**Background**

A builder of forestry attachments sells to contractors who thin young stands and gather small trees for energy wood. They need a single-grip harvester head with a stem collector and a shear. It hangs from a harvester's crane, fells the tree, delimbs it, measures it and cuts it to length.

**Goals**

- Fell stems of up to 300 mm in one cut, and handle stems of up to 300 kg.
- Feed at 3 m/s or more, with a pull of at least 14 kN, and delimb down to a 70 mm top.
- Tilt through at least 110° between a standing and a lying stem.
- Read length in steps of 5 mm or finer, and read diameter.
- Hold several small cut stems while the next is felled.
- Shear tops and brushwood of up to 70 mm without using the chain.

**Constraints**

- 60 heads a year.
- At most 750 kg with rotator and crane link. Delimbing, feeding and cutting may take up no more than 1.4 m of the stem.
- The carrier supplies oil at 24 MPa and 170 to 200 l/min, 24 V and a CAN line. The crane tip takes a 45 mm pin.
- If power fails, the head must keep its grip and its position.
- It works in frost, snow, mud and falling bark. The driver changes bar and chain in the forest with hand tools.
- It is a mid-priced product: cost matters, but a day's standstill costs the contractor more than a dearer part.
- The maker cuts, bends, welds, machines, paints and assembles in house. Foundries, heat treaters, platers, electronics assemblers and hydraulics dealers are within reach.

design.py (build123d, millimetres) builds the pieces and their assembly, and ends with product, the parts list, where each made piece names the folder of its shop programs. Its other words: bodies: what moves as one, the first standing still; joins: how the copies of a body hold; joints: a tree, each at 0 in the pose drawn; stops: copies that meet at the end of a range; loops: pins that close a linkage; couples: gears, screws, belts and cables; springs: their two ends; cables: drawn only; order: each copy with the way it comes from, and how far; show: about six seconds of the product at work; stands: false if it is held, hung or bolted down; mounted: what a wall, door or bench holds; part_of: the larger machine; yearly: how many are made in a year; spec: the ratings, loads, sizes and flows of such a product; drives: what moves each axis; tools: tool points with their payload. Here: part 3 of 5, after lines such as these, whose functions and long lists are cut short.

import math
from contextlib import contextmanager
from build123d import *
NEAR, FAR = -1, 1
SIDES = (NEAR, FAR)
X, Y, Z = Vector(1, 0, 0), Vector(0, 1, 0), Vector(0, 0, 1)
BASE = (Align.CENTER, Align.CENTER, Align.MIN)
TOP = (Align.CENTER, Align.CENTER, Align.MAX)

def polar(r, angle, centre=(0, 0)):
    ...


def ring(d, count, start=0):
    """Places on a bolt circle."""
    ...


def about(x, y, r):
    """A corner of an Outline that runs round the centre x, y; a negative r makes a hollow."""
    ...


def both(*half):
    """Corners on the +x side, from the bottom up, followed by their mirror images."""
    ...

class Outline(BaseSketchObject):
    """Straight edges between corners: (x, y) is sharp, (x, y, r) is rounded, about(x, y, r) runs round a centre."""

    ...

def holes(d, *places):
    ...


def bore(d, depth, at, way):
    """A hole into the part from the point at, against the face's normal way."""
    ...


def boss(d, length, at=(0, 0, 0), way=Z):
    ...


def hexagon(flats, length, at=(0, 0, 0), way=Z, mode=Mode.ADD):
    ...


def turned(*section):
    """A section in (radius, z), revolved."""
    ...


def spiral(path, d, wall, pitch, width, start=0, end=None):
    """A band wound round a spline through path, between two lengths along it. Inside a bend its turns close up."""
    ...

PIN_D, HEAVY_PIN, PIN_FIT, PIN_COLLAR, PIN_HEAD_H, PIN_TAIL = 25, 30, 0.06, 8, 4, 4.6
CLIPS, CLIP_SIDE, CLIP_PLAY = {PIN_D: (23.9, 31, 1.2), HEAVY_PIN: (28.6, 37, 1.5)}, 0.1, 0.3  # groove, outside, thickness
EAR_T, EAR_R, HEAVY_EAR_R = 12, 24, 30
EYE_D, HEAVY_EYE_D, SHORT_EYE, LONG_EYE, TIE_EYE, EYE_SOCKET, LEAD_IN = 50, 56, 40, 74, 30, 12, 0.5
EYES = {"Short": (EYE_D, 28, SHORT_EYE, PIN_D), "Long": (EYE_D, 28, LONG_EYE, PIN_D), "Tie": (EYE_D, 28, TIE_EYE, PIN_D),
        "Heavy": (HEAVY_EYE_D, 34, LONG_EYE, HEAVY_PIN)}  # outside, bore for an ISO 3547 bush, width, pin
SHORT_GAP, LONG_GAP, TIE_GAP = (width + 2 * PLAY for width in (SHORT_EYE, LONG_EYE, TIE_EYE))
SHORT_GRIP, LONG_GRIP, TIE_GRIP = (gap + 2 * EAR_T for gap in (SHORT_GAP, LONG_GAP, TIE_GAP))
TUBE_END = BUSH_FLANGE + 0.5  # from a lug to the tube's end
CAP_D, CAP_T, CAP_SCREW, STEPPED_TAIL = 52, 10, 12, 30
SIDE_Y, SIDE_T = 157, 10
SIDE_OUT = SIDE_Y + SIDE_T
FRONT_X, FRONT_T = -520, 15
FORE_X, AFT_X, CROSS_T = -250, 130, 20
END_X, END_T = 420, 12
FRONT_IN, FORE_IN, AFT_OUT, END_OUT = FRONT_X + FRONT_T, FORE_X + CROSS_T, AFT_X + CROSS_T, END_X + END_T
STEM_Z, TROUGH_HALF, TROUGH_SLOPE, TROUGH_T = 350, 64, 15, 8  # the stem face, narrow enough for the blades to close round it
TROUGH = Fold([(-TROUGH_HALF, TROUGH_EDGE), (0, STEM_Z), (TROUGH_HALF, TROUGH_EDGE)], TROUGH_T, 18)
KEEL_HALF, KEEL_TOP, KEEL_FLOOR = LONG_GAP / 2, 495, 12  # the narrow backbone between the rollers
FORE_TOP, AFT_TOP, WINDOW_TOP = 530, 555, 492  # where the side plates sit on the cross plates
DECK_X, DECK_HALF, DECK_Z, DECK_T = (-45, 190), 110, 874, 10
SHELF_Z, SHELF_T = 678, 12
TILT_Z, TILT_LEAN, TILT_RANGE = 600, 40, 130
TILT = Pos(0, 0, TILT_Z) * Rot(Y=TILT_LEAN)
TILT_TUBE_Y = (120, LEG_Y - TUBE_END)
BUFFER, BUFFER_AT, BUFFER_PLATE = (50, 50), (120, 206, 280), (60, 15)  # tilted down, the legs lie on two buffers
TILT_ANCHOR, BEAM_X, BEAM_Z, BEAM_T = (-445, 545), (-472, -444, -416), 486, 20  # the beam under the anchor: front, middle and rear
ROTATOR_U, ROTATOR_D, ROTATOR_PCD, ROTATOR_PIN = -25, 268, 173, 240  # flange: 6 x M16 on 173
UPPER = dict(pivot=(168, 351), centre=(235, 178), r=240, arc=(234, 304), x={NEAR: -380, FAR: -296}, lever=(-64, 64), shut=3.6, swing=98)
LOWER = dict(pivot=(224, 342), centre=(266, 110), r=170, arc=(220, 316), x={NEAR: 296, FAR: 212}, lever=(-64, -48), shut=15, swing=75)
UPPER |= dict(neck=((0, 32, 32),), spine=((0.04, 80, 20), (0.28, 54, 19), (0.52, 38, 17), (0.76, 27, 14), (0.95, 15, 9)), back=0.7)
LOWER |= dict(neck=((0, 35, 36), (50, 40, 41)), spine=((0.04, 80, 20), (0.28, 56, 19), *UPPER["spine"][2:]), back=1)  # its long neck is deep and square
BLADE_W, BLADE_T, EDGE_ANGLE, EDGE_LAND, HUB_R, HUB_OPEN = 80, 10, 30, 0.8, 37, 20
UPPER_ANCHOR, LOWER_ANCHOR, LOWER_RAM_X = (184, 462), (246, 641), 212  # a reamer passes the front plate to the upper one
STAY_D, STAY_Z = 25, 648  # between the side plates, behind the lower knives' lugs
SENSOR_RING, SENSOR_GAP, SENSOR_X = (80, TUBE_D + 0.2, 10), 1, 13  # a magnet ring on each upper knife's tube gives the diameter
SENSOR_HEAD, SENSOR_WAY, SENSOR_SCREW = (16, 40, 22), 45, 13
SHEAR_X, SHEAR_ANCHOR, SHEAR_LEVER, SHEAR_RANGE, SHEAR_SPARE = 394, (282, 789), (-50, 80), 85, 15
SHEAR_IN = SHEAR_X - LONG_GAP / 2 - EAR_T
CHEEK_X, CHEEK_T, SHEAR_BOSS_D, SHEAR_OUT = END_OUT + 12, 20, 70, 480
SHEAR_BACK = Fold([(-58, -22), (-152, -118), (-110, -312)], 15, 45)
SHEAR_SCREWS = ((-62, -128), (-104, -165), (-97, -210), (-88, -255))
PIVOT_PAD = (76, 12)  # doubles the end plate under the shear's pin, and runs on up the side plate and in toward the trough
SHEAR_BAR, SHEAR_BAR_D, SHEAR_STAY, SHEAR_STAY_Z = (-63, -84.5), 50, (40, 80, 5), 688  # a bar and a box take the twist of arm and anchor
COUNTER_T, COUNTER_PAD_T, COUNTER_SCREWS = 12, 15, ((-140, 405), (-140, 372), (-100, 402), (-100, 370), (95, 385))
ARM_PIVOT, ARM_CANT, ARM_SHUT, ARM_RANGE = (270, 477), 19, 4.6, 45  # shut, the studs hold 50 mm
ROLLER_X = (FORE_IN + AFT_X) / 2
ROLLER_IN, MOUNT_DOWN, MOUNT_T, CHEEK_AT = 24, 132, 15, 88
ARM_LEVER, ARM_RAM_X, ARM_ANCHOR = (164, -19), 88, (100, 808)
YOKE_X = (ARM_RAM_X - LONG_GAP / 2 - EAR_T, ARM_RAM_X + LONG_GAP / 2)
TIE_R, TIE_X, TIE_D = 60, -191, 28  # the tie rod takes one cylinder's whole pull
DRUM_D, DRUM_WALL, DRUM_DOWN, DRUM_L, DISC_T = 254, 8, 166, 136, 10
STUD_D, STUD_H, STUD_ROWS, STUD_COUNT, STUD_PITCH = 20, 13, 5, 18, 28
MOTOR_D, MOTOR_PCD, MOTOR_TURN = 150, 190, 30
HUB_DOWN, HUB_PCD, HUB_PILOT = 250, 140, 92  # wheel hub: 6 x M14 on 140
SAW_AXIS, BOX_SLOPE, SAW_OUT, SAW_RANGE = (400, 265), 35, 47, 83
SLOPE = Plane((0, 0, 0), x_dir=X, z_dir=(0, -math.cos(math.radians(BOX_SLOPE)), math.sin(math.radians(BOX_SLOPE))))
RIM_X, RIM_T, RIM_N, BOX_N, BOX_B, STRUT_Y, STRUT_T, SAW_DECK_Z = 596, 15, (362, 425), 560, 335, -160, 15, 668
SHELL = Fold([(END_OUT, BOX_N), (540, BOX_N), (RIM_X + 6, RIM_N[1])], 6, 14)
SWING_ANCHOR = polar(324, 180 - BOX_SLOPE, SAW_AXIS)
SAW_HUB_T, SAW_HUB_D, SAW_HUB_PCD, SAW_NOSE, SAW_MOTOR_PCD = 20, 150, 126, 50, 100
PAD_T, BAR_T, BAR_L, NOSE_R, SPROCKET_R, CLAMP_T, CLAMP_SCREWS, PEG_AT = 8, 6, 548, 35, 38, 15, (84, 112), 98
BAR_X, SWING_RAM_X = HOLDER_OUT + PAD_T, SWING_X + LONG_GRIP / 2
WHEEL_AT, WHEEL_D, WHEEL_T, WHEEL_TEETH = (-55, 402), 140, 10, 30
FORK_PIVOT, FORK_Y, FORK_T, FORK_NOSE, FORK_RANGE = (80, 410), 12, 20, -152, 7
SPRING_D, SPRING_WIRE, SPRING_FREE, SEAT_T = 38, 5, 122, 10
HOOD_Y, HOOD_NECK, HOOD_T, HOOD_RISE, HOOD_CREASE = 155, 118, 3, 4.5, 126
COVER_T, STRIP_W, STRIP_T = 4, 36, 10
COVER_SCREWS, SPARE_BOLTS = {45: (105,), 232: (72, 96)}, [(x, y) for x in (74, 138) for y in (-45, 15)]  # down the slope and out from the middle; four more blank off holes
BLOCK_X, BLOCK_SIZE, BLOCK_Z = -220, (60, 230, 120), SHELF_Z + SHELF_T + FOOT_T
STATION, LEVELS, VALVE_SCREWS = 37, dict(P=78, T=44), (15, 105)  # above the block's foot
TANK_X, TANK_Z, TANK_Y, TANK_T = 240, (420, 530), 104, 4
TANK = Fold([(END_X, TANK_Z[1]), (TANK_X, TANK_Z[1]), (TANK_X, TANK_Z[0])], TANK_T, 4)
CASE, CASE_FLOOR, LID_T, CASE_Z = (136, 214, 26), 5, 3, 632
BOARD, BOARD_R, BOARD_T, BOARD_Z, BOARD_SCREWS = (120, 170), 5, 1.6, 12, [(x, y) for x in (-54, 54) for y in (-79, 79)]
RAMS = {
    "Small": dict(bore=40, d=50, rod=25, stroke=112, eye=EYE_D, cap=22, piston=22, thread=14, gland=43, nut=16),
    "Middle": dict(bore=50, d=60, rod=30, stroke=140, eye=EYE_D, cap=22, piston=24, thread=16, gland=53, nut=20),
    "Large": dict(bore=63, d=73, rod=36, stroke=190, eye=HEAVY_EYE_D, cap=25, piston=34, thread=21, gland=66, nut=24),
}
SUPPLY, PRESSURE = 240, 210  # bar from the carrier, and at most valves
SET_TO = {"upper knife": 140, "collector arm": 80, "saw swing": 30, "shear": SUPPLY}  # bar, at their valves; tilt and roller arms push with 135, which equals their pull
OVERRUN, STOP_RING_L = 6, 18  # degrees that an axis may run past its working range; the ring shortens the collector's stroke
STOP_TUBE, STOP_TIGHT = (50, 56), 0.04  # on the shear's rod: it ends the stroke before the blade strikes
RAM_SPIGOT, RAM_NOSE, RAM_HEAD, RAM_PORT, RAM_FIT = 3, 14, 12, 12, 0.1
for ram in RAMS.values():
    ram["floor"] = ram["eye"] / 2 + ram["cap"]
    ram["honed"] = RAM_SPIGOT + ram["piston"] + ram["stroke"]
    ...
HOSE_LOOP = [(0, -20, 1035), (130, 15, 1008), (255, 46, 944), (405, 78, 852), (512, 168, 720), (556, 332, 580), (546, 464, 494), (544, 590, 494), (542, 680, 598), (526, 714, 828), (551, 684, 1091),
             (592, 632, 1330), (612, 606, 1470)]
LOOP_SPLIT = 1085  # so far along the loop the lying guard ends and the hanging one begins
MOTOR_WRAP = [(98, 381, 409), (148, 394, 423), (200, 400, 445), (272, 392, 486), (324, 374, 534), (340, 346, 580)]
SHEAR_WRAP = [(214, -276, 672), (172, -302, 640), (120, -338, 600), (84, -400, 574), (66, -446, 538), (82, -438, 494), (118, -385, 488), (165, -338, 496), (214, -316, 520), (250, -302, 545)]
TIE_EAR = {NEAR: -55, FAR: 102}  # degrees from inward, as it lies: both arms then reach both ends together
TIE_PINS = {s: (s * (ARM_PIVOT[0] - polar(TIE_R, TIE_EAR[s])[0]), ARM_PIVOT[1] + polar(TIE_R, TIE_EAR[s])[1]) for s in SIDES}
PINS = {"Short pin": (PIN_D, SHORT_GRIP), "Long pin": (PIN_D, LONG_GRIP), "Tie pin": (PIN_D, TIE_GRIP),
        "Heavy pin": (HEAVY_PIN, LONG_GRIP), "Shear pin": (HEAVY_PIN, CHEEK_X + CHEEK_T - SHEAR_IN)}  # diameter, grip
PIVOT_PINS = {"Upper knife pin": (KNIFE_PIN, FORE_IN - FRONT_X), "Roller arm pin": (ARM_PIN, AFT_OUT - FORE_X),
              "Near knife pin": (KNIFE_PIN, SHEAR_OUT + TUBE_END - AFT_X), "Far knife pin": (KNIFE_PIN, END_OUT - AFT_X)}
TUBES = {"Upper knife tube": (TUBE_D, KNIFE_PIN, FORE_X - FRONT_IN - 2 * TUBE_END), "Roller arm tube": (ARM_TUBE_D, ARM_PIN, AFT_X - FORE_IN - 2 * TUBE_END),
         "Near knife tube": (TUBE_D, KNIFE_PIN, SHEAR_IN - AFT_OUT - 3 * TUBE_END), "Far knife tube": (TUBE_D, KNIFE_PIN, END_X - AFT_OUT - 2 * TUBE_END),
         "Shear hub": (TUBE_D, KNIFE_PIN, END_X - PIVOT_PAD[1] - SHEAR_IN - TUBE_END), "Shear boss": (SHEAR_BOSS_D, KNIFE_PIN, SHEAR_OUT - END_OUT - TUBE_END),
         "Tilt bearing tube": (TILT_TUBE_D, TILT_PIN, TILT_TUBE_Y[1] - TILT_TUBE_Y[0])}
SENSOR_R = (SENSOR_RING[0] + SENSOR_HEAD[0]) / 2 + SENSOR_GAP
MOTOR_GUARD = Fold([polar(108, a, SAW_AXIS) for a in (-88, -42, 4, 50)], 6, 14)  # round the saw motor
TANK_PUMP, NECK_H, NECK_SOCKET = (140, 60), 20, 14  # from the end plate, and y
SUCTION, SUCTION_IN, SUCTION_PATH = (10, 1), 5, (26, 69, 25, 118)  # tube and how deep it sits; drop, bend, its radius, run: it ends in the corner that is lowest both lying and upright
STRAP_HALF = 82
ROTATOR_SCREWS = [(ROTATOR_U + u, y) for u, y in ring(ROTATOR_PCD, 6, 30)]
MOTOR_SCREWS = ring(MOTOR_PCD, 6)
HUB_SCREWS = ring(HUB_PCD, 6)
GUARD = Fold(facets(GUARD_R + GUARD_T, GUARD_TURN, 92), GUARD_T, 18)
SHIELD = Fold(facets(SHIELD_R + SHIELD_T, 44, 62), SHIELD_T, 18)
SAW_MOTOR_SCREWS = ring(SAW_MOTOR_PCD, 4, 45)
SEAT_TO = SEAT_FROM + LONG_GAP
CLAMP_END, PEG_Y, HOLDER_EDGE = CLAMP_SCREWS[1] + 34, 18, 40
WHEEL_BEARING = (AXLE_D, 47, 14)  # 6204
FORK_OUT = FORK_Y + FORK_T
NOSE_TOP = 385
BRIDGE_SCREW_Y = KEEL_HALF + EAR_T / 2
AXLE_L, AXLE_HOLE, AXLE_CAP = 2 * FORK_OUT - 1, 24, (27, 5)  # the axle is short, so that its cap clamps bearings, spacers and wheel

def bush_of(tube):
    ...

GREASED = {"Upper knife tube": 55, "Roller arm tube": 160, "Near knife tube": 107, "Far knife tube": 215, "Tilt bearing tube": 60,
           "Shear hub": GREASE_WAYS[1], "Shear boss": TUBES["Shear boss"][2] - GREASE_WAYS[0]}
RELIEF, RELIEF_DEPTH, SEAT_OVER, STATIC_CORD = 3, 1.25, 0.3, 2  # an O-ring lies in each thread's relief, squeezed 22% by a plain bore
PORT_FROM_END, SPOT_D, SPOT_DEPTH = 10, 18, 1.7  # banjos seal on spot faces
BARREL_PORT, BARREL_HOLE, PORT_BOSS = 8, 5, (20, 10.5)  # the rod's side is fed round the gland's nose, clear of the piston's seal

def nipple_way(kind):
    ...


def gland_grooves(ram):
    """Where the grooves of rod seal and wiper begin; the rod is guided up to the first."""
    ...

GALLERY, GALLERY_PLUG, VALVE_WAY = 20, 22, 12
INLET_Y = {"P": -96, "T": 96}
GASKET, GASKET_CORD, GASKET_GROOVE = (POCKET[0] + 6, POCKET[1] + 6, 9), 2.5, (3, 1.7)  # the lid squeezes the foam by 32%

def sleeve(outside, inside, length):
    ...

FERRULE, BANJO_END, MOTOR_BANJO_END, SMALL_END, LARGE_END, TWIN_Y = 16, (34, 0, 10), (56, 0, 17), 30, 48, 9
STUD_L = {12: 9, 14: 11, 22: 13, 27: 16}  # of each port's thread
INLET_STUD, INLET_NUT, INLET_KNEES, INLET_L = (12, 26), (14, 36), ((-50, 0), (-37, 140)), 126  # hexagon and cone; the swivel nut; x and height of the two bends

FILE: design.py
def inlet_path(port):
    """From the port, in the frame's directions: both bends, and the way the hose leaves."""
    way = Vector(0.6, math.copysign(0.17, -INLET_Y[port]), 0.785).normalized()
    return Vector(INLET_KNEES[0][0], 0, 0), Vector(INLET_KNEES[1][0], 0, INLET_KNEES[1][1] - LEVELS[port]), way


def inlet_elbow(port):
    low, high, way = inlet_path(port)
    legs = ((X * -INLET_STUD[1], low), (low, high), (high, high + way * INLET_L))
    with BuildPart() as fitting:
        hexagon(36, INLET_NUT[1] - INLET_NUT[0], X * -INLET_NUT[0], -X)
        for start, end in legs:
            boss(25, (end - start).length, start, end - start)
        with Locations(low, high):
            Sphere(13.5)
        hexagon(36, 20, high + way * 32, way)
        boss(42, INLET_L - 60, high + way * 60, way)
        bore(30, INLET_STUD[1], (0, 0, 0), X)
        for start, end in legs:
            bore(17, (end - start).length, end, end - start)
        with Locations(low, high):
            Sphere(9, mode=Mode.SUBTRACT)
    return fitting.part


def screw_plug(thread, head, height):
    with BuildPart() as plug:
        Cylinder(thread / 2, 12, align=TOP)
        boss(head, height)
        hexagon(thread // 2 - 1, 7, (0, 0, height), -Z, Mode.SUBTRACT)
    return plug.part


VALVE, VALVE_LOW, PILOT_H, VALVE_SEAL = (64, 36, 110), 5, 30, (14, 18.2, 1.5)  # the O-ring, and its recess
WORK_PORTS = {False: (14, dict(A=59, B=35)), True: (22, dict(A=77, B=43))}  # of a cylinder's valve and a motor's: thread, heights
COIL_PLUG = Vector(VALVE[0] / 2, 0, VALVE_LOW + VALVE[2] + PILOT_H + 6)


def valve_section(motor=False):
    """x = 0 bears on the block. The head holds its two pilot coils."""
    depth, width, _ = VALVE
    size, heights = WORK_PORTS[motor]
    with BuildPart() as valve:
        with Locations((depth / 2, 0, VALVE_LOW)):
            Box(*VALVE, align=BASE)
        with BuildSketch(Plane.XY.offset(VALVE_LOW + VALVE[2])):
            with Locations((depth / 2, 0)):
                RectangleRounded(depth - 4, width - 4, 12)
        extrude(amount=PILOT_H)
        with Locations(COIL_PLUG):
            Box(28, 14, 12)  # keyed plug, set to face the rear
        for z in VALVE_SCREWS:
            bore(10.5, depth, (0, 0, z), -X)
        for z in LEVELS.values():
            bore(VALVE_WAY, 14, (0, 0, z), -X)
            bore(*VALVE_SEAL[1:], (0, 0, z), -X)
        for z in heights.values():
            bore(size, STUD_L[size] + 3, (depth, 0, z), X)
    return valve.part


UNION, FITTING_L = (18, -24), 18


def make_oil_pump():
    with BuildPart() as pump:
        Cylinder(8, 14, align=TOP)
        boss(34, 46)
        boss(10, 16, (0, 0, 46))
        boss(12, 28, (0, 0, 30), -X)  # keyed plug
    return pump.part


def make_oil_union():
    with BuildPart() as union:
        Cylinder(6, END_T, align=TOP)
        hexagon(17, 6)
        boss(9.5, UNION[0] - UNION[1], (0, 0, UNION[1]))
        bore(4, UNION[0] - UNION[1], (0, 0, UNION[0]), Z)
    return union.part


def make_oil_fitting():
    with BuildPart() as fitting:
        Cylinder(3, 6, align=TOP)
        hexagon(10, 6)
        boss(9.5, FITTING_L)
        bore(3, FITTING_L + 6, (0, 0, FITTING_L), Z)
    return fitting.part


def make_diameter_sensor():
    """The ring lies toward -x; z = 0 bears on the front plate."""
    with BuildPart() as head:
        with BuildSketch():
            RectangleRounded(*SENSOR_HEAD[:2], 3)
        extrude(amount=SENSOR_HEAD[2])
        boss(12, 14, (SENSOR_HEAD[0] / 2, 0, SENSOR_X), X)  # keyed plug
        for s in SIDES:
            bore(6, 14, (0, s * SENSOR_SCREW, 0), -Z)
    return head.part


def make_proximity_sensor():
    with BuildPart() as sensor:
        boss(12, 50)
        boss(14, 14, (0, 0, 50))  # keyed plug
    return sensor.part


PLUG_L, PLUG_GAP = 34, 3
SOCKET_L = CASE[2] + LID_T + PLUG_GAP + 8 - BOARD_Z - BOARD_T


def make_socket_nut():
    with BuildPart() as nut:
        hexagon(15, 2.8)
        bore(12, 2.8, (0, 0, 0), -Z)
    return nut.part


def make_lid_gasket():
    groove = RectangleRounded(*GASKET).wire()
    with BuildPart() as cord:
        with BuildSketch(Plane.XZ):
            with Locations((GASKET[0] / 2, GASKET_CORD / 2)):
                Circle(GASKET_CORD / 2)
        sweep(path=groove)
    return cord.part


def make_m12_socket():
    with BuildPart() as socket:
        boss(15, CASE[2] - BOARD_Z - BOARD_T)
        boss(12, SOCKET_L)
    return socket.part


def make_m12_plug():
    with BuildPart() as plug:
        boss(15, 16)
        boss(11, PLUG_L)
        bore(12, 8, (0, 0, 0), -Z)
    return plug.part


MOTOR_TOP = 80


def make_feed_motor():
    """z = 0 is the face that bears on the motor plate; the ports face outward, toward -x."""
    with BuildPart() as motor:
        with BuildSketch(Plane.XZ):
            Outline((0, MOUNT_T + MOTOR_TOP), (MOTOR_D / 2, MOUNT_T + MOTOR_TOP, 8), (MOTOR_D / 2, 0), (107, 0), (107, -15), (68, -15, 5), (62, -86, 4), (35.05, -86), (35.05, -30), (0, -30))
        revolve()
        for p in ring(MOTOR_PCD, 6, MOTOR_TURN):
            bore(13.5, 15, (*p, 0), Z)
        with Locations((-MOTOR_D / 2, 0, MOUNT_T + 8)):
            Box(2 * (MOTOR_D / 2 - MOTOR_FACE), 120, 80, align=BASE, mode=Mode.SUBTRACT)
        for p in FEED_PORTS:
            bore(22, 14, p, -X)
        with Locations(FEED_DRAIN):
            Box(16, 24, 20, align=(Align.MIN, Align.CENTER, Align.CENTER))
        bore(RAM_PORT, 12, FEED_DRAIN, -X)
    return motor.part


MOTOR_FACE = 56
FEED_PORTS = [(-MOTOR_FACE, 0, MOUNT_T + z) for z in (26, 62)]
FEED_DRAIN = (-MOTOR_FACE, 0, MOUNT_T + 88)  # the case drain
HUB_FACE = MOUNT_DOWN + MOUNT_T - HUB_DOWN


def make_feed_motor_hub():
    with BuildPart() as hub:
        with BuildSketch(Plane.XZ):
            Outline((0, -30.1), (35, -30.1), (35, -87), (84, -87), (84, HUB_FACE), (HUB_PILOT / 2, HUB_FACE), (HUB_PILOT / 2, HUB_FACE - 12, 2), (0, HUB_FACE - 12))
        revolve()
        for p in HUB_SCREWS:
            bore(14, 16, (*p, HUB_FACE), -Z)
    return hub.part


SAW_BEND = Vector(0, 0.6, -0.8)
SAW_PORT_FACE = Vector(0, 0, -48) + SAW_BEND * 96
SAW_PORT_WAY = Vector(0, 0.8, 0.6)
SAW_PORTS = [SAW_PORT_FACE - SAW_BEND * k + SAW_PORT_WAY * 30 for k in (16, 50)]
SAW_DRAIN, DRAIN_OUTLETS = SAW_PORT_FACE, (-20, 0, 20)  # both feed motors' drains join the saw motor's here
SHAFT_FROM = SEAT_TO + PAD_T + 5
SPROCKET_L = 20


def make_saw_motor():
    with BuildPart() as motor:
        with BuildSketch():
            RectangleRounded(94, 94, 10)
            holes(11, *SAW_MOTOR_SCREWS)
        extrude(amount=-14)
        boss(SAW_NOSE - 0.06, SEAT_TO + 7)
        boss(78, 62, way=-Z)
        with BuildSketch(Plane(SAW_PORT_FACE, x_dir=X, z_dir=SAW_BEND)):
            RectangleRounded(54, 60, 12)
        extrude(amount=-96)
        bore(25.1, 80, (0, 0, SEAT_TO + 7), Z)
        for p in SAW_PORTS:
            bore(22, 14, p, SAW_PORT_WAY)
        bore(14, 12, SAW_DRAIN, SAW_BEND)
    return motor.part


def make_saw_motor_shaft():
    with BuildPart() as shaft:
        Cylinder(12.5, SHAFT_FROM - SEAT_TO + 72, align=TOP)
        boss(19.98, SPROCKET_L - 0.5)
        with Locations((9.5, 0, 1)):
            Box(6, 5.98, SPROCKET_L - 3, align=BASE)  # its key, DIN 6885
        bore(8, 20, (0, 0, SPROCKET_L - 0.5), Z)
    return shaft.part


def make_drive_sprocket():
    with BuildPart() as sprocket:
        boss(40, SPROCKET_L)
        boss(2 * SPROCKET_R, 12, (0, 0, 4))
        with BuildSketch():
            Circle(10)
            Rectangle(12.8, 6, align=(Align.MIN, Align.CENTER))
        extrude(amount=SPROCKET_L, mode=Mode.SUBTRACT)
    return sprocket.part


def bar_outline(out):
    """The chain's track, so much further out."""
    return about(0, 0, SPROCKET_R + out), (270, -55 - out, 1200), about(BAR_L, 0, NOSE_R + out), (270, 55 + out, 1200)


def make_saw_bar():
    with BuildPart() as bar:
        with BuildSketch():
            Outline(*bar_outline(-0.3))
            Circle(SPROCKET_R + 16, mode=Mode.SUBTRACT)
            SlotOverall(2 * CLAMP_SCREWS[1] + 26, 13, mode=Mode.SUBTRACT)  # open at the tail: the bar slides off its slackened bolts
            holes(8.1, (PEG_AT, PEG_Y), (420, 0))
        extrude(amount=BAR_T)
        with Locations((BAR_L, 0, 1.9)):
            add(sleeve(2 * NOSE_R + 2, 20, 2.2), mode=Mode.SUBTRACT)
        bore(5, BAR_T - 1.5, (PEG_AT, -PEG_Y, 0), -Z)  # the oil's way into the chain's groove
        bore(2.5, HOLDER_EDGE + 10 - PEG_Y, (PEG_AT, -HOLDER_EDGE - 10, BAR_T / 2), -Y)
        for p in ring(13, 5):  # the nose sprocket's rivets
            for z, way in ((0, -Z), (BAR_T, Z)):
                bore(4, 0.4, (BAR_L + p[0], p[1], z), way)
    return bar.part


def make_saw_chain():
    track = Outline(*bar_outline(6)).wire()
    count = round(track.length / 41.05)  # a cutter on every fourth link of 0.404 inch pitch
    with BuildPart() as chain:
        with BuildSketch():
            Outline(*bar_outline(7))
            with Locations(*(Plane(track @ (k / count), x_dir=track % (k / count), z_dir=Z) for k in range(count))):
                Outline((-7, 0), (-7, -3.5), (5, -6), (3, 0))
            Outline(*bar_outline(0), mode=Mode.SUBTRACT)
        extrude(amount=BAR_T + 2)
    return chain.part


def make_rotator_shaft():
    with BuildPart() as shaft:
        with BuildSketch(Plane.XZ):
            Outline((0, -8), (40, -8), (40, 0), (104, 0), (104, 26, 4), (78, 30, 6), (78, 83.5), (50, 83.5), (50, 140), (0, 140))
        revolve()
        for u, y in ROTATOR_SCREWS:
            bore(16, 24, (u - ROTATOR_U, y, 0), -Z)
    return shaft.part


LUG_Y = (40, 66)
ROTATOR_PORTS = [(-112, y, 148) for y in (-22, 22)]


def make_rotator_housing():
    with BuildPart() as housing:
        with BuildSketch(Plane.XZ):
            Outline((50.05, 84), (ROTATOR_D / 2, 84, 3), (ROTATOR_D / 2, 122, 7), (96, 124, 8), (88, 168, 22), (0, 178), (0, 140.1), (50.05, 140.1))
        revolve()
        for s in SIDES:
            with BuildSketch(Plane.XY.offset(120)):
                with Locations((s * 62, 0)):
                    RectangleRounded(100, 104, 24)
            with BuildSketch(Plane.XY.offset(176)):
                with Locations((s * 62, 0)):
                    RectangleRounded(100, 84, 24)
            loft()
            with BuildSketch(Plane.XZ.offset(s * LUG_Y[0])):
                Outline((-74, 150), (74, 150), about(0, ROTATOR_PIN, 46))
            extrude(amount=s * (LUG_Y[1] - LUG_Y[0]))
        for angle in (52, 128, 232, 308):
            with BuildSketch(Plane((0, 0, 0), x_dir=polar(1, angle), z_dir=polar(1, angle - 90))):
                Outline((70, 120), (130, 120), (118, 150, 20), (84, 176, 6), (70, 172))
            extrude(amount=7, both=True)
        for angle in (-36, -22, 22, 36, 68, 82, 98, 112, 144, 158, 202, 216, 248, 262, 278, 292):
            boss(21, 16, (*polar(119, angle), 121))
            hexagon(11, 8, (*polar(119, angle), 137), -Z, Mode.SUBTRACT)
        bore(100.1, 56.1, (0, 0, 84), -Z)
        bore(45, 2 * LUG_Y[1] + 40, (0, LUG_Y[1] + 20, ROTATOR_PIN), Y)
        for p in ROTATOR_PORTS:
            bore(14, 12, p, -X)
    return housing.part


LINK_L, LINK_TOP = 170, 220


def make_crane_link():
    with BuildPart() as link:
        with BuildSketch(Plane.XZ):
            Outline(about(0, 0, 56), (44, LINK_L - 50), (-44, LINK_L - 50))
            holes(45, (0, 0))
        extrude(amount=LUG_Y[0] - 0.5, both=True)
        with BuildSketch(Plane.YZ):
            Outline(*both((38, 70), (52, LINK_L - 20, 60), (52, LINK_TOP, 40)))
            holes(45, (0, LINK_L))
        extrude(amount=40, both=True)
    return link.part


BRAKE_L = 84


def make_link_brake():
    """The link's pin with its friction brake; z = 0 bears on the rotator's lug."""
    with BuildPart() as brake:
        with BuildSketch(Plane.XZ):
            Outline((0, -2 * LUG_Y[1] - 24), (22.47, -2 * LUG_Y[1] - 24), (22.47, 0), (40, 0), (40, 16), (61, 18, 3), (61, BRAKE_L, 3), (0, BRAKE_L))
        revolve()
        for p in ring(100, 12):
            bore(15, 7, (*p, BRAKE_L), Z)
            boss(11, 5, (*p, BRAKE_L - 7))
            hexagon(6, 3, (*p, BRAKE_L - 2), -Z, Mode.SUBTRACT)
        hexagon(14, 10, (0, 0, BRAKE_L), -Z, Mode.SUBTRACT)
    return brake.part


def make_link_nut():
    with BuildPart() as nut:
        hexagon(70, 22)
        bore(45, 22, (0, 0, 0), -Z)
    return nut.part

BUNDLE = {"P": (-24, 24, 34), "T": (24, 24, 34), "drain": (-20, -30, 16), "cable": (22, -32, 10)}  # across, up, diameter


def make_boom_coupling():
    with BuildPart() as coupling:
        with BuildSketch(Plane.XY.offset(60)):
            RectangleRounded(110, 110, 20)
        extrude(amount=24)
        for x, y, d in BUNDLE.values():
            boss(d + 3, 60, (x, y, 0))
    return coupling.part


def make_rotator_coupling():
    with BuildPart() as coupling:
        with Locations((0, 0, 30)):
            Box(30, 70, 24, align=BASE)
        for _, y, _ in ROTATOR_PORTS:
            boss(FERRULE, 30, (0, y, 0))
    return coupling.part


STRAP_H = 80


def make_hose_strap():
    with BuildPart() as strap:
        with BuildSketch(Plane.XZ):
            Outline(*both((66, 0), (STRAP_HALF + 14, 0), (STRAP_HALF + 14, 4), (70, 4), (70, STRAP_H + 4, 44), (0, STRAP_H + 4)))
            Outline(*both((66, -1), (66, STRAP_H, 40)), mode=Mode.SUBTRACT)
        extrude(amount=28, both=True)
        for s in SIDES:
            bore(9, 4, (s * STRAP_HALF, 0, 4), Z)
    return strap.part


def make_tilt_buffer():
    d, height = BUFFER
    return turned((0, -14), (5, -14), (5, 0), (d / 2, 0), (d / 2, height, 4), (0, height))


def make_test_coupling():
    with BuildPart() as coupling:
        boss(14, 30)
        hexagon(22, 22, (0, 0, 8))
        boss(24, 14, (0, 0, 30))
        boss(36, 30, (0, 0, 44))
        chamfer(coupling.edges().group_by(Axis.Z)[-1], 3)
    return coupling.part


def strand(path, across, up):
    """The points of a hose that runs beside a path without twisting about it."""
    points, out, found = [Vector(p) for p in path], Y, []
    for k, p in enumerate(points):
        way = (points[min(k + 1, len(points) - 1)] - points[max(k - 1, 0)]).normalized()
        out = (out - way * out.dot(way)).normalized()
        found.append(p + out * across + way.cross(out) * up)
    return found


def mirrored(path, side):
    return [(x, side * y, z) for x, y, z in path]


def loop(label):
    return strand(HOSE_LOOP, *BUNDLE[label][:2])


def motor_strand(side, lane):
    """The working hoses lie in lanes 1 and -1, and the drain hose inward of them in lane 0."""
    return strand(mirrored(MOTOR_WRAP, side), 0 if lane else -22 * side, -20 * lane)[::-1]


def shear_strand(lane):
    return strand(SHEAR_WRAP, 7 * lane, 0)


def make_nose_sprocket():
    return sleeve(2 * NOSE_R, 20.1, 2)


def make_lying_hose_guard():
    return spiral(HOSE_LOOP, 115, 4, 66, 52, end=LOOP_SPLIT)


def make_hanging_hose_guard():
    return spiral(HOSE_LOOP, 115, 4, 66, 52, start=LOOP_SPLIT + 4)


def make_near_motor_hose_guard():
    return spiral(mirrored(MOTOR_WRAP, NEAR), 76, 3.5, 38, 32)


def make_far_motor_hose_guard():
    return spiral(MOTOR_WRAP, 76, 3.5, 38, 32)


def make_shear_hose_guard():
    return spiral(SHEAR_WRAP, 40, 2.5, 30, 26)


# ---------------------------------------------------------------- where every copy lies, what holds it, and the order of assembly
PLACES, BODIES, JOINS, STEPS = {}, {"crane": []}, [], [[]]
JOINTS, TURNED, LOOPS, STOPS, FLOWS, PORTS, RAM_PARTS, EARS = [], [], [], [], [], {}, {}, {}


def xyz(v):
    return [round(c, 6) + 0.0 for c in Vector(v)]


def point(place, *p):
    return (place * Pos(*p)).position


def aim(place, way=Z):
    return point(place, way) - place.position


def facing(at, way, x_dir=None):
    return Plane(at, x_dir=x_dir, z_dir=way).location


def across(x, t, side=FAR):
    """A plate drawn in (out, z), from x to x + t."""
    return facing((x + t * (side == NEAR), 0, 0), X * side, Y * side)


def along(y, t, side=FAR):
    """A plate drawn in (x, z), from y to y + t on that side."""
    return facing((0, y + t if side == FAR else -y, 0), -Y, X)


def pivot(x, at, side):
    """On a pin along the stem: x points inward and y up, so that a positive turn shuts."""
    return facing((x, side * at[0], at[1]), X * -side, Y * -side)


def on_pin(x, t, at, side, turn=0):
    return pivot(x + t * (side == FAR), at, side) * Rot(Z=turn)


def step(names, *moves, **words):
    """moves: from its place outward."""
    if len(moves) == 1:
        words |= {"from": xyz(Vector(moves[0]).normalized()), "travel": round(Vector(moves[0]).length)}
    elif moves:
        words["path"] = [xyz(m) for m in moves]
    STEPS[-1].append({"put": names, **words})


def place(piece, at, body, **joins):
    PLACES.setdefault(piece, []).append(at)
    name = f"{piece}-{len(PLACES[piece])}"
    BODIES.setdefault(body, []).append(name)
    JOINS.extend([name, other, kind] for kind, others in joins.items() for other in ([others] if isinstance(others, str) else others))
    return name


def put(piece, at, body, *moves, **joins):
    name = place(piece, at, body, **joins)
    step([name], *moves)
    return name


def put_all(piece, places, body, *moves, **joins):
    names = [place(piece, at, body, **joins) for at in places]
    step(names, *moves)
    return names


def screws(piece, face, points, body, travel=50, *then):
    return put_all(piece, [face * Pos(*p) for p in points], body, aim(face) * travel, *then)


@contextmanager
def group(name, *moves):
    """Built aside, then brought in by those moves."""
    STEPS.append([])
    yield
    steps = STEPS.pop()
    STEPS[-1].append({"group": name, "steps": steps})
    step(["@" + name], *moves)


def hinge(name, on, moves, at, axis, span=None, **words):
    JOINTS.append({"name": name, "type": "hinge", "on": on, "moves": moves, "at": xyz(at), "axis": xyz(axis), **({"range": span} if span else {}), **words})


def axis_of(name, on, moves, at, axis, span):
    """A hinge that the cylinder of that name turns."""
    hinge(name, on, moves, at, axis, span)
    TURNED.append(JOINTS[-1])


def end_by_cylinder(joint):
    """The stroke's ends are its stops; where they lie within a few degrees of the working range, the range runs on to them."""
    ram, at, axis = RAM_PARTS[joint["name"]], Vector(joint["at"]), Vector(joint["axis"])
    joint["holds_by"] = [ram["tube"], ram["seal"]]  # it is the oil, shut in by this seal and the valve, that holds
    base, tip = (p - at - axis * (p - at).dot(axis) for p in ram["pins"][::-1 if joint["name"] == "tilt" else 1])
    now = tip.get_signed_angle(base, axis)
    ram["slide"]["range"] = [round(out - ram["out"], 2) for out in ram["ends"].values()]
    for (pair, out), stroke in zip(ram["ends"].items(), ram["slide"]["range"]):
        STOPS.append({"joint": ram["slide"]["name"], "at": stroke, "between": list(pair)})
        cosine = (base.length ** 2 + tip.length ** 2 - (ram["shut"] + out) ** 2) / (2 * base.length * tip.length)
        angle = round(now - math.copysign(math.degrees(math.acos(max(-1, min(1, cosine)))), now), 2)
        for k, limit in enumerate(joint.get("range", ())):
            if abs(angle - limit) < OVERRUN:
                joint["range"][k] = angle
                STOPS.append({"joint": joint["name"], "at": angle, "between": list(pair)})


def pin(kind, middle, way, body, ear, *then):
    """A headed pin that comes from that way and is pressed into that ear, and its ring."""
    d, grip = PINS[kind]
    head = facing(Vector(middle) + way * (grip / 2), way)
    name = put(kind, head, body, way * (grip + 6), *then, press=ear)
    put("Pin ring" if d == PIN_D else "Heavy pin ring", head * Pos(Z=-grip - CLIP_PLAY - CLIPS[d][2] - CLIP_SIDE / 2), body, way * -6, snap=name)


def pivot_pin_in(kind, head, way, body="frame"):
    grip = PIVOT_PINS[kind][1]
    put(kind, facing(head, way), body, way * (grip + 10))
    cap = facing(Vector(head) - way * grip, -way)
    put("Pin cap", cap, body, way * -20)
    put("Cap screw", cap * Pos(Z=CAP_T), body, way * -40)


def bushed(kind, at, tube, body, ends=(0, 1)):
    d, _, length = TUBES[kind]
    for end in ends:
        seat = at * (Pos(Z=length) if end else Rot(X=180))
        put(bush_of(kind), seat, body, aim(seat) * 50, press=tube)
    nipple = at * Pos(d / 2, 0, GREASED[kind]) * Rot(Y=90)
    put("Grease nipple", nipple, body, aim(nipple) * 10)


def fit_eye(kind, at, name, body, greased=True):
    put(f"{kind} eye bush", at, body, aim(at) * 80, press=name)
    if greased:
        grease_eye(kind, at, body)


def grease_eye(kind, at, body):
    nipple = at * facing(nipple_way(kind) * EYES[kind][0] / 2, nipple_way(kind), Z.cross(-nipple_way(kind)))
    put("Grease nipple", nipple, body, aim(nipple) * 10)


def port(labels, piece, at, body, ends, way=Z, then=(), out=17):
    """A fitting, and where the hoses leave it."""
    put(piece, at, body, aim(at) * out, *then)
    for label, end in zip(labels, ends):
        PORTS[label] = (body, point(at, *end), aim(at, way))


def cylinder(name, size, base, tip, axis, eyes, on, to, ports, nipples, leads, *moves, late=(), short=0, stop=False):
    """ports: the ways they face; leads: the ways their hoses leave; late: the way in of each banjo that follows the cylinder; short: its stop ring; stop: it has the stop tube."""
    ram, base, tip = RAMS[size], Vector(base), Vector(tip)
    way, length = (tip - base).normalized(), (tip - base).length
    barrel, rod, out = f"{name} barrel", f"{name} rod", length - ram["shut"]
    body, far_end = (facing(base, way, side - way * side.dot(way)) for side in (ports if isinstance(ports, tuple) else (ports, ports)))
    axes = [axis * math.copysign(1, axis.cross(way * s).dot(nipples)) for s in (1, -1)]
    base_eye, tip_eye = facing(base, axes[0], way), facing(tip, axes[1], -way)
    shoulder, mouth, sides = length - ram["eye"] / 2 - ram["shank"], ram["floor"] + ram["honed"], (aim(body, X), aim(far_end, X))
    seats = point(body, ram["d"] / 2 - SPOT_DEPTH, 0, ram["floor"] - PORT_FROM_END), point(far_end, ram["d"] / 2 + PORT_BOSS[1], 0, mouth + BARREL_PORT)

    def banjos(following):
        for label, seat, side, lead in zip("AB", seats, sides, leads):
            if (label in late) == following:
                port([f"{name} {label}"], "Banjo", facing(seat, side, lead - side * lead.dot(side)), barrel, [BANJO_END], X, late[label] if following else (), 12)

    with group(f"{name} cylinder", *moves):
        cap = put(f"{size} cap", body * Pos(Z=ram["eye"] / 2), barrel)
        tube = put(f"{size} barrel", far_end * Pos(Z=ram["floor"]), barrel, way * 20, weld=cap)
        put(f"{size} port boss", facing(seats[1], sides[1], way), barrel, sides[1] * 20, weld=tube)
        fit_eye(eyes[0], base_eye, put(f"{eyes[0]} eye", base_eye, barrel, way * -20, weld=cap), barrel)
        floor = put("Stop ring", body * Pos(Z=ram["floor"] + RAM_SPIGOT), barrel, way * ram["barrel"], press=tube) if short else cap
        with group(f"{name} piston rod", way * (ram["barrel"] + 10)):
            shank = put(f"{size} rod", body * Pos(Z=shoulder), rod)
            fit_eye(eyes[1], tip_eye, put(f"{eyes[1]} eye", tip_eye, rod, way * 20, weld=shank), rod)
            with group(f"{name} gland", way * -(ram["shut"] - 60)):
                gland = put(f"{size} gland", body * Pos(Z=mouth), barrel)
                for kind, z in zip(("rod seal", "wiper"), gland_grooves(ram)):  # sprung into their grooves
                    put(f"{size} {kind}", body * Pos(Z=mouth + z), barrel, way * (ram["guide"] - z + 2), press=gland)
                put(f"{size} gland seal", body * Pos(Z=mouth + ram["guide"] - RAM_HEAD - RELIEF / 2), barrel, way * -ram["guide"])
            nose = stop and put("Shear stop tube", body * Pos(Z=shoulder), rod, way * -100, press=shank)
            put(f"{size} spigot seal", body * Pos(Z=shoulder - RELIEF / 2), rod, way * -40)
            piston = put(f"{size} piston", body * Pos(Z=shoulder - ram["piston"]), rod, way * -40)
            seal = put(f"{size} piston seal", body * Pos(Z=shoulder - ram["piston"] / 2), rod, way * -24, press=piston)
        banjos(False)
    banjos(True)
    ends = {(piston, floor): short, (nose or piston, gland): ram["stroke"] - STOP_TUBE[1] * stop}
    hinge(f"{name} cylinder", on, barrel, base, axis)
    JOINTS.append({"name": f"{name} stroke", "type": "slide", "on": barrel, "moves": rod, "at": xyz(base + way * mouth), "axis": xyz(way)})
    LOOPS.append({"between": [rod, to], "at": xyz(tip), "axis": xyz(axis)})
    bar = SET_TO.get(name.removeprefix("near ").removeprefix("far "), PRESSURE)
    RAM_PARTS[name] = dict(ram, bar=bar, tube=tube, plunger=piston, seal=seal, ends=ends, pins=(base, tip), out=out, slide=JOINTS[-1])
    FLOWS.append({"of": "hydraulic oil", "bar": bar, "in": xyz(PORTS[f"{name} A"][1] - PORTS[f"{name} A"][2] * 3), "out": xyz(point(body, 0, 0, ram["floor"])), "bore": 5})


def word(side):
    return "near" if side == NEAR else "far"


def buffer_frame(s, behind, y, out):
    """So far behind the buffer's face, and at that y; z points at the leg, x along out."""
    return TILT * facing((BUFFER_AT[0] + behind, s * y, BUFFER_AT[2]), -X, Y * out)


def weld_frame():
    """MIG fillet welds; the pivots are bored in line afterwards."""
    f = "frame"
    floor = put("Keel floor", Pos(Z=STEM_Z), f)
    walls = put_all("Keel wall", [along(KEEL_HALF, EAR_T, s) for s in SIDES], f, Z * 150, weld=floor)
    fore = put("Fore cross plate", across(FORE_X, CROSS_T), f, X * -50, weld=[floor, *walls])
    aft = put("Aft cross plate", across(AFT_X, CROSS_T), f, X * 50, weld=[floor, *walls])
    front_trough = put("Front trough", TROUGH.on(Plane.YZ.offset(FRONT_IN)), f, X * -50, weld=fore)
    rear_trough = put("Rear trough", TROUGH.on(Plane.YZ.offset(AFT_OUT)), f, X * 50, weld=aft)
    front = put("Front plate", across(FRONT_X, FRONT_T), f, X * -50, weld=front_trough)
    end = put("End plate", across(END_X, END_T), f, X * 50, weld=rear_trough)
    pad = put("Pivot pad", on_pin(END_X - PIVOT_PAD[1], PIVOT_PAD[1], LOWER["pivot"], NEAR), f, X * -30, weld=end)
    lugs = put_all("Tilt lug", [along(LONG_GAP / 2, EAR_T, s) for s in SIDES], f, Z * 250, weld=[front, front_trough])
    beam = put("Anchor beam", Pos(Z=BEAM_Z), f, X * 80, Z * 100, weld=lugs)
    put("Hood strip", NOSE * Pos(Z=-HOOD_T - STRIP_T), f, aim(NOSE) * 50, weld=lugs)
    ribs = {s: put_all("Knife anchor rib", [across(UPPER["x"][-s] + dx, EAR_T, s) for dx in (-SHORT_GRIP / 2, SHORT_GAP / 2)], f, Z * 250, weld=front_trough) for s in SIDES}
    EARS.update({"wheel fork": walls[0], "tilt": lugs[0], "near upper knife": ribs[FAR][1], "far upper knife": ribs[NEAR][0]})
    put("Valve shelf", Pos(BLOCK_X, 0, SHELF_Z), f, Z * 50, weld=fore)
    bottom = put("Tank floor", Pos(Z=TANK_Z[0] - TANK_T), f, Z * 250, weld=end)
    with group("oil tank", Z * 250):
        tank = put("Oil tank", TANK.on(Plane.XZ), f, weld=[end, bottom])
        neck = put("Tank neck", PUMP_SEAT, f, Z * 30, weld=tank)
        put("Suction pipe", PUMP_SEAT * Pos(Z=SUCTION_IN - NECK_SOCKET), f, Z * -20, weld=neck)
    tank_wall = put("Tank wall", along(TANK_Y, TANK_T), f, Y * 250, weld=[tank, bottom, end])
    sides = {s: put("Side plate" if s == NEAR else "Far side plate", along(SIDE_Y, SIDE_T, s), f, Z * 500, weld=[front, fore, aft, end, beam, *ribs[s], *[tank, bottom, pad] * (s == NEAR)]) for s in SIDES}
    put("Filler pipe", FILLER, f, aim(FILLER) * 150, weld=tank_wall)
    put("Frame stay", facing((LOWER_RAM_X, -SIDE_Y, STAY_Z), Y), f, Z * 300, weld=list(sides.values()))
    yokes = [put("Yoke plate", across(x, EAR_T), f, Z * 250, weld=list(sides.values())) for x in YOKE_X]
    put("Deck", Pos(Z=DECK_Z), f, Z * 50, weld=yokes)
    for piece, x in zip(("Cover strip", "Rear cover strip"), COVER_SCREWS):
        put(piece, COVER * Pos(x, 0, -STRIP_T), f, aim(COVER) * 50, weld=list(sides.values()))
    tubes = {}
    for s in SIDES:
        put("Lug cap", Pos(FORE_X, 0, FORE_TOP) * Rot(Z=90 - 90 * s), f, Y * s * 150, weld=[fore, sides[s]])
        EARS[f"{word(s)} lower knife"] = put_all("Knife lug", [across(LOWER_RAM_X + dx, EAR_T, s) for dx in (-SHORT_GRIP / 2, SHORT_GAP / 2)], f, Y * s * 150, weld=sides[s])[1]
        put("Buffer seat", buffer_frame(s, BUFFER[1] + BUFFER_PLATE[1], SIDE_OUT, s), f, Y * s * 150, weld=sides[s])
        at = facing((0, s * TILT_TUBE_Y[0], TILT_Z), Y * s, -Z)
        tubes[put("Tilt bearing tube", at, f, Y * s * 150, weld=sides[s])] = at
    lug = put("Shear lug", across(SHEAR_IN, EAR_T, NEAR), f, Y * -100, weld=sides[NEAR])
    put("Shear stay", across(SHEAR_IN + EAR_T, 0) * Pos(-SIDE_OUT - SHEAR_STAY[0] / 2, SHEAR_STAY_Z), f, Y * -150, weld=[lug, sides[NEAR], end])
    guard = put("Shear guard", across(END_OUT, EAR_T, NEAR), f, X * 50, weld=end)
    put("Guard strip", across(CHEEK_X, 6, NEAR), f, X * 50, weld=guard)
    put("Shear bridge", Pos(SHEAR_X, -262, 819), f, Z * 50, weld=[lug, guard])
    anchor = across(0, 0) * Pos(*SWING_ANCHOR) * Rot(Z=-BOX_SLOPE)
    bracket = put("Swing bracket", anchor * facing((-34, 0, END_OUT), -X, Z), f, X * 150, weld=end)
    ears = put_all("Swing ear", [anchor * Pos(Z=SWING_RAM_X + dx) for dx in (-SHORT_GRIP / 2, SHORT_GAP / 2)], f, aim(anchor, X) * 60, weld=bracket)
    EARS.update({"roller arms": yokes[1], "shear": guard, "saw swing": ears[0]})
    put("Saw motor guard", MOTOR_GUARD.on(Plane.YZ.offset(END_X)), f, X * -50, weld=end)
    strut = put("Saw box strut", along(-STRUT_Y, STRUT_T, NEAR), f, X * 50, weld=end)
    wall = put("Saw box wall", SLOPE.offset(-BOX_B).location, f, X * 50, weld=end)
    rim = put("Saw box rim", across(RIM_X, RIM_T), f, X * 50, weld=[strut, wall])
    shell = put("Saw box shell", SHELL.on(SLOPE), f, (X + SLOPE.y_dir) * 50, weld=[end, rim, wall])
    put("Saw box deck", Pos(Z=SAW_DECK_Z), f, Z * 100, weld=[end, strut, shell])
    for tube, at in tubes.items():
        bushed("Tilt bearing tube", at, tube, f)


def fit_measuring_wheel():
    fork, wheel = "wheel fork", "measuring wheel"
    hub, axle = facing((FORK_PIVOT[0], 0, FORK_PIVOT[1]), Y, X * -1), facing((WHEEL_AT[0], 0, WHEEL_AT[1]), -Y, X)
    seat = Pos(FORK_NOSE, 0, NOSE_TOP)
    with group("measuring unit", Z * 390, X * -500):
        eye_name = put("Long eye", hub, fork)
        cheeks = {s: put(f"{word(s).title()} fork cheek", along(FORK_Y, FORK_T, s), fork, Y * s * 40, weld=eye_name) for s in SIDES}
        plate = put("Spring seat", seat, fork, Z * 30, weld=list(cheeks.values()))
        put("Spring peg", seat * Pos(Z=SEAT_T), fork, Z * 20, weld=plate)
        fit_eye("Long", hub, eye_name, fork)
        put("Measuring wheel", axle * Pos(Z=-WHEEL_T / 2), wheel, Z * 120)
        near, far = axle, axle * Rot(X=180)

        def press_bearing(kind, face, cheek, travel):
            """Onto the axle, whose head stands on the anvil; the sleeve of the press bears on both rings."""
            at = face * Pos(Z=FORK_OUT - WHEEL_BEARING[2])
            step([place(f"{kind} outer ring", at, fork, press=cheek), place(f"{kind} inner ring", at, wheel, press=shaft)], Y * travel)

        with group("wheel axle", Y * -80):
            shaft = put("Wheel axle", near * Pos(Z=FORK_OUT), wheel)
            press_bearing("Wheel bearing", near, cheeks[NEAR], 70)
            put("Wheel spacer", near * Pos(Z=WHEEL_T / 2), wheel, Y * 55)
        put("Wheel spacer", far * Pos(Z=WHEEL_T / 2), wheel, Y * 40)
        press_bearing("Sensor bearing", far, cheeks[FAR], 25)
        cap = far * Pos(Z=FORK_OUT)
        put("Axle cap", cap, wheel, Y * 20)
        put("Sunk screw M6x20", cap * Pos(Z=AXLE_CAP[1]), wheel, Y * 30)
    pin("Long pin", hub.position, -Y, "frame", EARS["wheel fork"])
    put("Wheel spring", seat * Pos(Z=SEAT_T), fork, Z * 550)
    with group("spring bridge", Z * 450):
        plate = put("Spring bridge", Pos(FORK_NOSE, 0, KEEL_TOP), "frame")
        put("Spring peg", Pos(FORK_NOSE, 0, KEEL_TOP) * Rot(X=180), "frame", Z * -20, weld=plate)
    screws("Screw M6x20", Pos(FORK_NOSE, 0, KEEL_TOP + SEAT_T), [(0, s * BRIDGE_SCREW_Y) for s in SIDES], "frame", 25)
    PORTS["length encoder"] = (fork, point(axle, 0, 23, -FORK_OUT - 3), Z)
    hinge("wheel lift", "frame", fork, hub.position, Y, [0, FORK_RANGE], holds_by="load")
    hinge("measure", fork, wheel, axle.position, Y)
    STOPS.append({"joint": "wheel lift", "at": 0, "between": [cheeks[NEAR], "Keel floor-1"]})


def fit_upper_knife(s):
    body, x, at = f"{word(s)} upper knife", UPPER["x"][s], UPPER["pivot"]
    tube_at = facing((FRONT_IN + TUBE_END, s * at[0], at[1]), X, Vector(0, s, -1.2))
    base, tip = Vector(x, -s * UPPER_ANCHOR[0], UPPER_ANCHOR[1]), point(pivot(x, at, s), *UPPER["lever"])
    sensor = facing(point(pivot(FRONT_IN, at, s), *polar(SENSOR_R, SENSOR_WAY)), X, aim(pivot(FRONT_IN, at, s) * Rot(Z=SENSOR_WAY), X))
    put("Diameter sensor", sensor, "frame", X * 10, Z * -250)
    screws("Screw M6x25", sensor * Pos(Z=-FRONT_T) * Rot(X=180), [(0, k * SENSOR_SCREW) for k in SIDES], "frame", 30)
    PORTS[f"{word(s)} diameter"] = ("frame", point(sensor, SENSOR_HEAD[0] / 2 + 14, 0, SENSOR_X), aim(sensor, X))
    cylinder(body, "Middle", base, tip, X, ("Short", "Short"), "frame", body, Z, -Z, (Vector(-s, s, 0), Vector(-s, 0, 0)), (tip - base) * 1.2)
    pin("Short pin", base, X * -s, "frame", EARS[body])
    with group(body, Vector(0, s, -0.15) * 400):
        tube = put("Upper knife tube", tube_at, body)
        arm = put("Upper knife", pivot(x, at, s) * Rot(Z=-UPPER["shut"]), body, X * 160, weld=tube)
        ears = [put("Upper knife ear", on_pin(x + dx, EAR_T, at, s), body, way * 200, weld=[tube, arm]) for dx, way in ((-SHORT_GRIP / 2, -X), (SHORT_GAP / 2, X))]
        put("Sensor ring", on_pin(FRONT_IN + SENSOR_X - SENSOR_RING[2] / 2, SENSOR_RING[2], at, s), body, X * -30, glue=tube)
        bushed("Upper knife tube", tube_at, tube, body)
    pivot_pin_in("Upper knife pin", (FRONT_X, s * at[0], at[1]), -X)
    pin("Short pin", tip, -X, body, ears[0])
    axis_of(body, "frame", body, pivot(x, at, s).position, X * -s, [-UPPER["swing"], UPPER["shut"]])


def fit_lower_knife(s):
    body, kind, at = f"{word(s)} lower knife", f"{word(s).title()} knife tube", LOWER["pivot"]
    tube_at = facing((AFT_OUT + TUBE_END, s * at[0], at[1]), X, Vector(0, s, -1.5))
    with group(body, Z * -300):
        tube = put(kind, tube_at, body)
        put("Lower knife", pivot(LOWER["x"][s], at, s) * Rot(Z=-LOWER["shut"]), body, X * 230, weld=tube)
        EARS[f"{body} lever"] = put("Lower knife ear", on_pin(LOWER_RAM_X + SHORT_GAP / 2, EAR_T, at, s), body, X * (200 if s == FAR else -120), weld=tube)
        put("Lower knife ear", on_pin(LOWER_RAM_X - SHORT_GRIP / 2, EAR_T, at, s), body, X * -120, weld=tube)
        bushed(kind, tube_at, tube, body)
    axis_of(body, "frame", body, pivot(LOWER["x"][s], at, s).position, X * -s, [-LOWER["swing"], LOWER["shut"]])


def fit_lower_knife_cylinder(s):
    body = f"{word(s)} lower knife"
    base, tip = (LOWER_RAM_X, s * LOWER_ANCHOR[0], LOWER_ANCHOR[1]), point(pivot(LOWER_RAM_X, LOWER["pivot"], s), *LOWER["lever"])
    cylinder(body, "Small", base, tip, X, ("Short", "Short"), "frame", body, Y * -s, Y * s, (X - Z, X + Z * 0.4), Y * s * 300)
    pin("Short pin", base, X, "frame", EARS[body])
    pin("Short pin", tip, X, body, EARS[f"{body} lever"])


def fit_shear():
    body, at = "shear", LOWER["pivot"]
    hub_at, boss_at, cheek_at = (on_pin(x, 0, at, NEAR) for x in (SHEAR_IN, END_OUT + TUBE_END, CHEEK_X))
    with group("shear arm", Vector(0, -1, -0.6) * 300):
        cheek = put("Shear cheek", cheek_at, body)
        sleeve_name = put("Shear boss", boss_at, body, X * 60, weld=cheek)
        back = put("Shear back", SHEAR_BACK.on(Plane(cheek_at)), body, X * -50, weld=cheek)
        bar = put("Shear bar", hub_at * Pos(*SHEAR_BAR, EAR_T), body, X * -100, weld=cheek)
        put("Shear collar", on_pin(END_OUT, 0, at, NEAR) * Pos(*SHEAR_LEVER), body, X * -30, weld=cheek)
        ear = put("Shear ear", hub_at, body, X * -50, weld=[back, bar])
        hub = put("Shear hub", hub_at, body, X * -90, weld=ear)
        bushed("Shear hub", hub_at, hub, body, (0,))
        bushed("Shear boss", boss_at, sleeve_name, body, (1,))
        put("Shear blade", cheek_at * Pos(Z=-BLADE_T), body, Y * 150)
        screws("Sunk screw M10x30", cheek_at * Pos(Z=-BLADE_T) * Rot(X=180), [(x, -y) for x, y in SHEAR_SCREWS], body, 35)
    pivot_pin_in("Near knife pin", (SHEAR_OUT + TUBE_END, -at[0], at[1]), X)
    base, tip = (SHEAR_X, -SHEAR_ANCHOR[0], SHEAR_ANCHOR[1]), point(pivot(SHEAR_X, at, NEAR), *SHEAR_LEVER)
    put("Counter pad", across(END_OUT, COUNTER_PAD_T), "frame", Z * -300)
    put("Counter bar", across(END_OUT + COUNTER_PAD_T, COUNTER_T), "frame", X * 40, Z * -300)
    screws("Screw M12x40", across(END_OUT + COUNTER_PAD_T + COUNTER_T, 0), COUNTER_SCREWS, "frame")
    cylinder(body, "Large", base, tip, X, ("Heavy", "Heavy"), "frame", body, Vector(-0.5, 1, 0), -Y, (-Z - X * 0.4, Z - X * 0.8), Y * -300, stop=True)
    pin("Heavy pin", base, X, "frame", EARS[body])
    pin("Shear pin", tip + X * (PINS["Shear pin"][1] - LONG_GRIP) / 2, X, body, cheek)
    axis_of(body, "frame", body, hub_at.position, X, [-SHEAR_SPARE, SHEAR_RANGE])


def arm_frame(s):
    return pivot(ROLLER_X, ARM_PIVOT, s) * Rot(Z=ARM_CANT)


def roller_frame(s, down):
    """On the roller's axis: x inward, z up along it."""
    return arm_frame(s) * facing((ROLLER_IN, -down, 0), Y, X)


TIE_ENDS = {s: Vector(TIE_X, *TIE_PINS[s]) for s in SIDES}
TIE_WAY = (TIE_ENDS[FAR] - TIE_ENDS[NEAR]).normalized()
TIE_EYES = {s: facing(TIE_ENDS[s], -X, TIE_WAY * -s) for s in SIDES}


def fit_tie_rod():
    """It is pinned to the near arm on the bench, and goes into the frame with it."""
    with group("tie rod", TIE_WAY * 150):
        rod = put("Tie rod", facing(TIE_ENDS[NEAR] + TIE_WAY * EYE_D / 2, TIE_WAY), "tie rod")
        for s, at in TIE_EYES.items():
            fit_eye("Tie", at, put("Tie eye", at, "tie rod", TIE_WAY * s * 20, weld=rod), "tie rod", greased=s == NEAR)
    pin("Tie pin", TIE_ENDS[NEAR], -X, "near roller arm", EARS["near roller arm tie"])


def fit_roller_arm(s):
    arm, roller = f"{word(s)} roller arm", f"{word(s)} roller"
    tube_at = facing((FORE_IN + TUBE_END, s * ARM_PIVOT[0], ARM_PIVOT[1]), X, Vector(0, s, -0.3))
    seat = roller_frame(s, MOUNT_DOWN + MOUNT_T)
    up = aim(seat)
    with group(arm, *((Z * -24, TIE_WAY * -750) if s == NEAR else (Vector(0, s, -0.3) * 500,))):
        tube = put("Roller arm tube", tube_at, arm)
        cheeks = [put("Arm cheek", on_pin(ROLLER_X + dx, MOUNT_T, ARM_PIVOT, s, ARM_CANT), arm, way * 200, weld=tube) for dx, way in ((-CHEEK_AT - MOUNT_T, -X), (CHEEK_AT, X))]
        levers = [put("Arm lever", on_pin(ARM_RAM_X + dx, EAR_T, ARM_PIVOT, s, ARM_CANT), arm, X * 90, weld=tube) for dx in (-SHORT_GRIP / 2, SHORT_GAP / 2)]
        ears = [put("Tie ear", on_pin(TIE_X + dx, EAR_T, ARM_PIVOT, s, TIE_EAR[s]), arm, X * -70, weld=tube) for dx in (TIE_GAP / 2, -TIE_GRIP / 2)]
        EARS.update({arm: levers[0], f"{arm} tie": ears[s == NEAR]})
        plate = put("Motor plate", seat, arm, up * -30, weld=cheeks)
        put("Roller guard", GUARD.on(Plane(seat)), arm, up * -30, weld=plate)
        put("Hose shield", SHIELD.on(Plane(seat * Pos(Z=MOUNT_T))), arm, aim(seat, -X) * 60, weld=plate)
        bushed("Roller arm tube", tube_at, tube, arm)
        if s == NEAR:
            fit_tie_rod()
        motor = seat * Rot(Z=MOTOR_TURN * math.copysign(1, aim(seat, Y).X))
        step([place("Feed motor", motor, arm), place("Feed motor hub", seat, roller)], up * -240)
        screws("Screw M12x30", seat * Pos(Z=-15) * Rot(X=180), MOTOR_SCREWS, arm, 150)
        lead = Vector(0, aim(seat, Y).X, 0.36)
        for label, p in zip("AB", FEED_PORTS):
            port([f"{word(s)} feed {label}"], "Motor banjo", motor * facing(p, -X, lead), arm, [MOTOR_BANJO_END], X, [up * (111 - p[2]), Y * s * 200], STUD_L[22] + 0.5)
        port([f"{word(s)} feed drain"], "Banjo", motor * facing(FEED_DRAIN, -X, lead), arm, [BANJO_END], X)
        drum_at, disc_at = roller_frame(s, DRUM_DOWN + DRUM_L), roller_frame(s, HUB_DOWN + DISC_T)
        with group(roller, up * -150):
            drum = put("Roller drum", drum_at, roller)
            put("Roller disc", disc_at, roller, up * -60, weld=drum)
            for k in range(2 * STUD_COUNT):
                row = drum_at * Rot(Z=k * 180 / STUD_COUNT)
                heights = [DRUM_L / 2 + (n - (STUD_ROWS - 1) / 2) * STUD_PITCH for n in range(k % 2, STUD_ROWS, 2)]
                put_all("Roller stud", [row * facing((DRUM_D / 2, 0, z), X, Z) for z in heights], roller, aim(row, X) * 20, weld=drum)
        screws("Bolt M14x25", disc_at * Rot(X=180), HUB_SCREWS, roller, 70)
    pivot_pin_in("Roller arm pin", (FORE_X, s * ARM_PIVOT[0], ARM_PIVOT[1]), -X)
    axis_of(arm, "frame", arm, arm_frame(s).position, X * -s, [-ARM_RANGE, ARM_SHUT] if s == NEAR else None)
    hinge(f"{word(s)} feed", arm, roller, seat.position, up * s)


def fit_roller_linkage():
    pin("Tie pin", TIE_ENDS[FAR], X, "far roller arm", EARS["far roller arm tie"])
    grease_eye("Tie", TIE_EYES[FAR], "tie rod")
    for s in SIDES:
        arm = f"{word(s)} roller arm"
        base, tip = (ARM_RAM_X, s * ARM_ANCHOR[0], ARM_ANCHOR[1]), point(pivot(ARM_RAM_X, ARM_PIVOT, s) * Rot(Z=ARM_CANT), *ARM_LEVER)
        cylinder(arm, "Middle", base, tip, X, ("Long", "Short"), "frame", arm, (Y * -s, X - Y * s), Y * -s, (-Z, Z), Y * s * 8, Z * 500, late={"B": [X * 185, Z * 400]})
        pin("Long pin", base, X, "frame", EARS["roller arms"])
        pin("Short pin", tip, -X, arm, EARS[arm], X * -130, Z * 500)
    hinge("tie rod", "near roller arm", "tie rod", TIE_ENDS[NEAR], X)
    LOOPS.append({"between": ["tie rod", "far roller arm"], "at": xyz(TIE_ENDS[FAR]), "axis": xyz(X)})


def saw_frame(x, turn=180 - BOX_SLOPE + SAW_OUT):
    return facing((x, *SAW_AXIS), X, Y) * Rot(Z=turn)
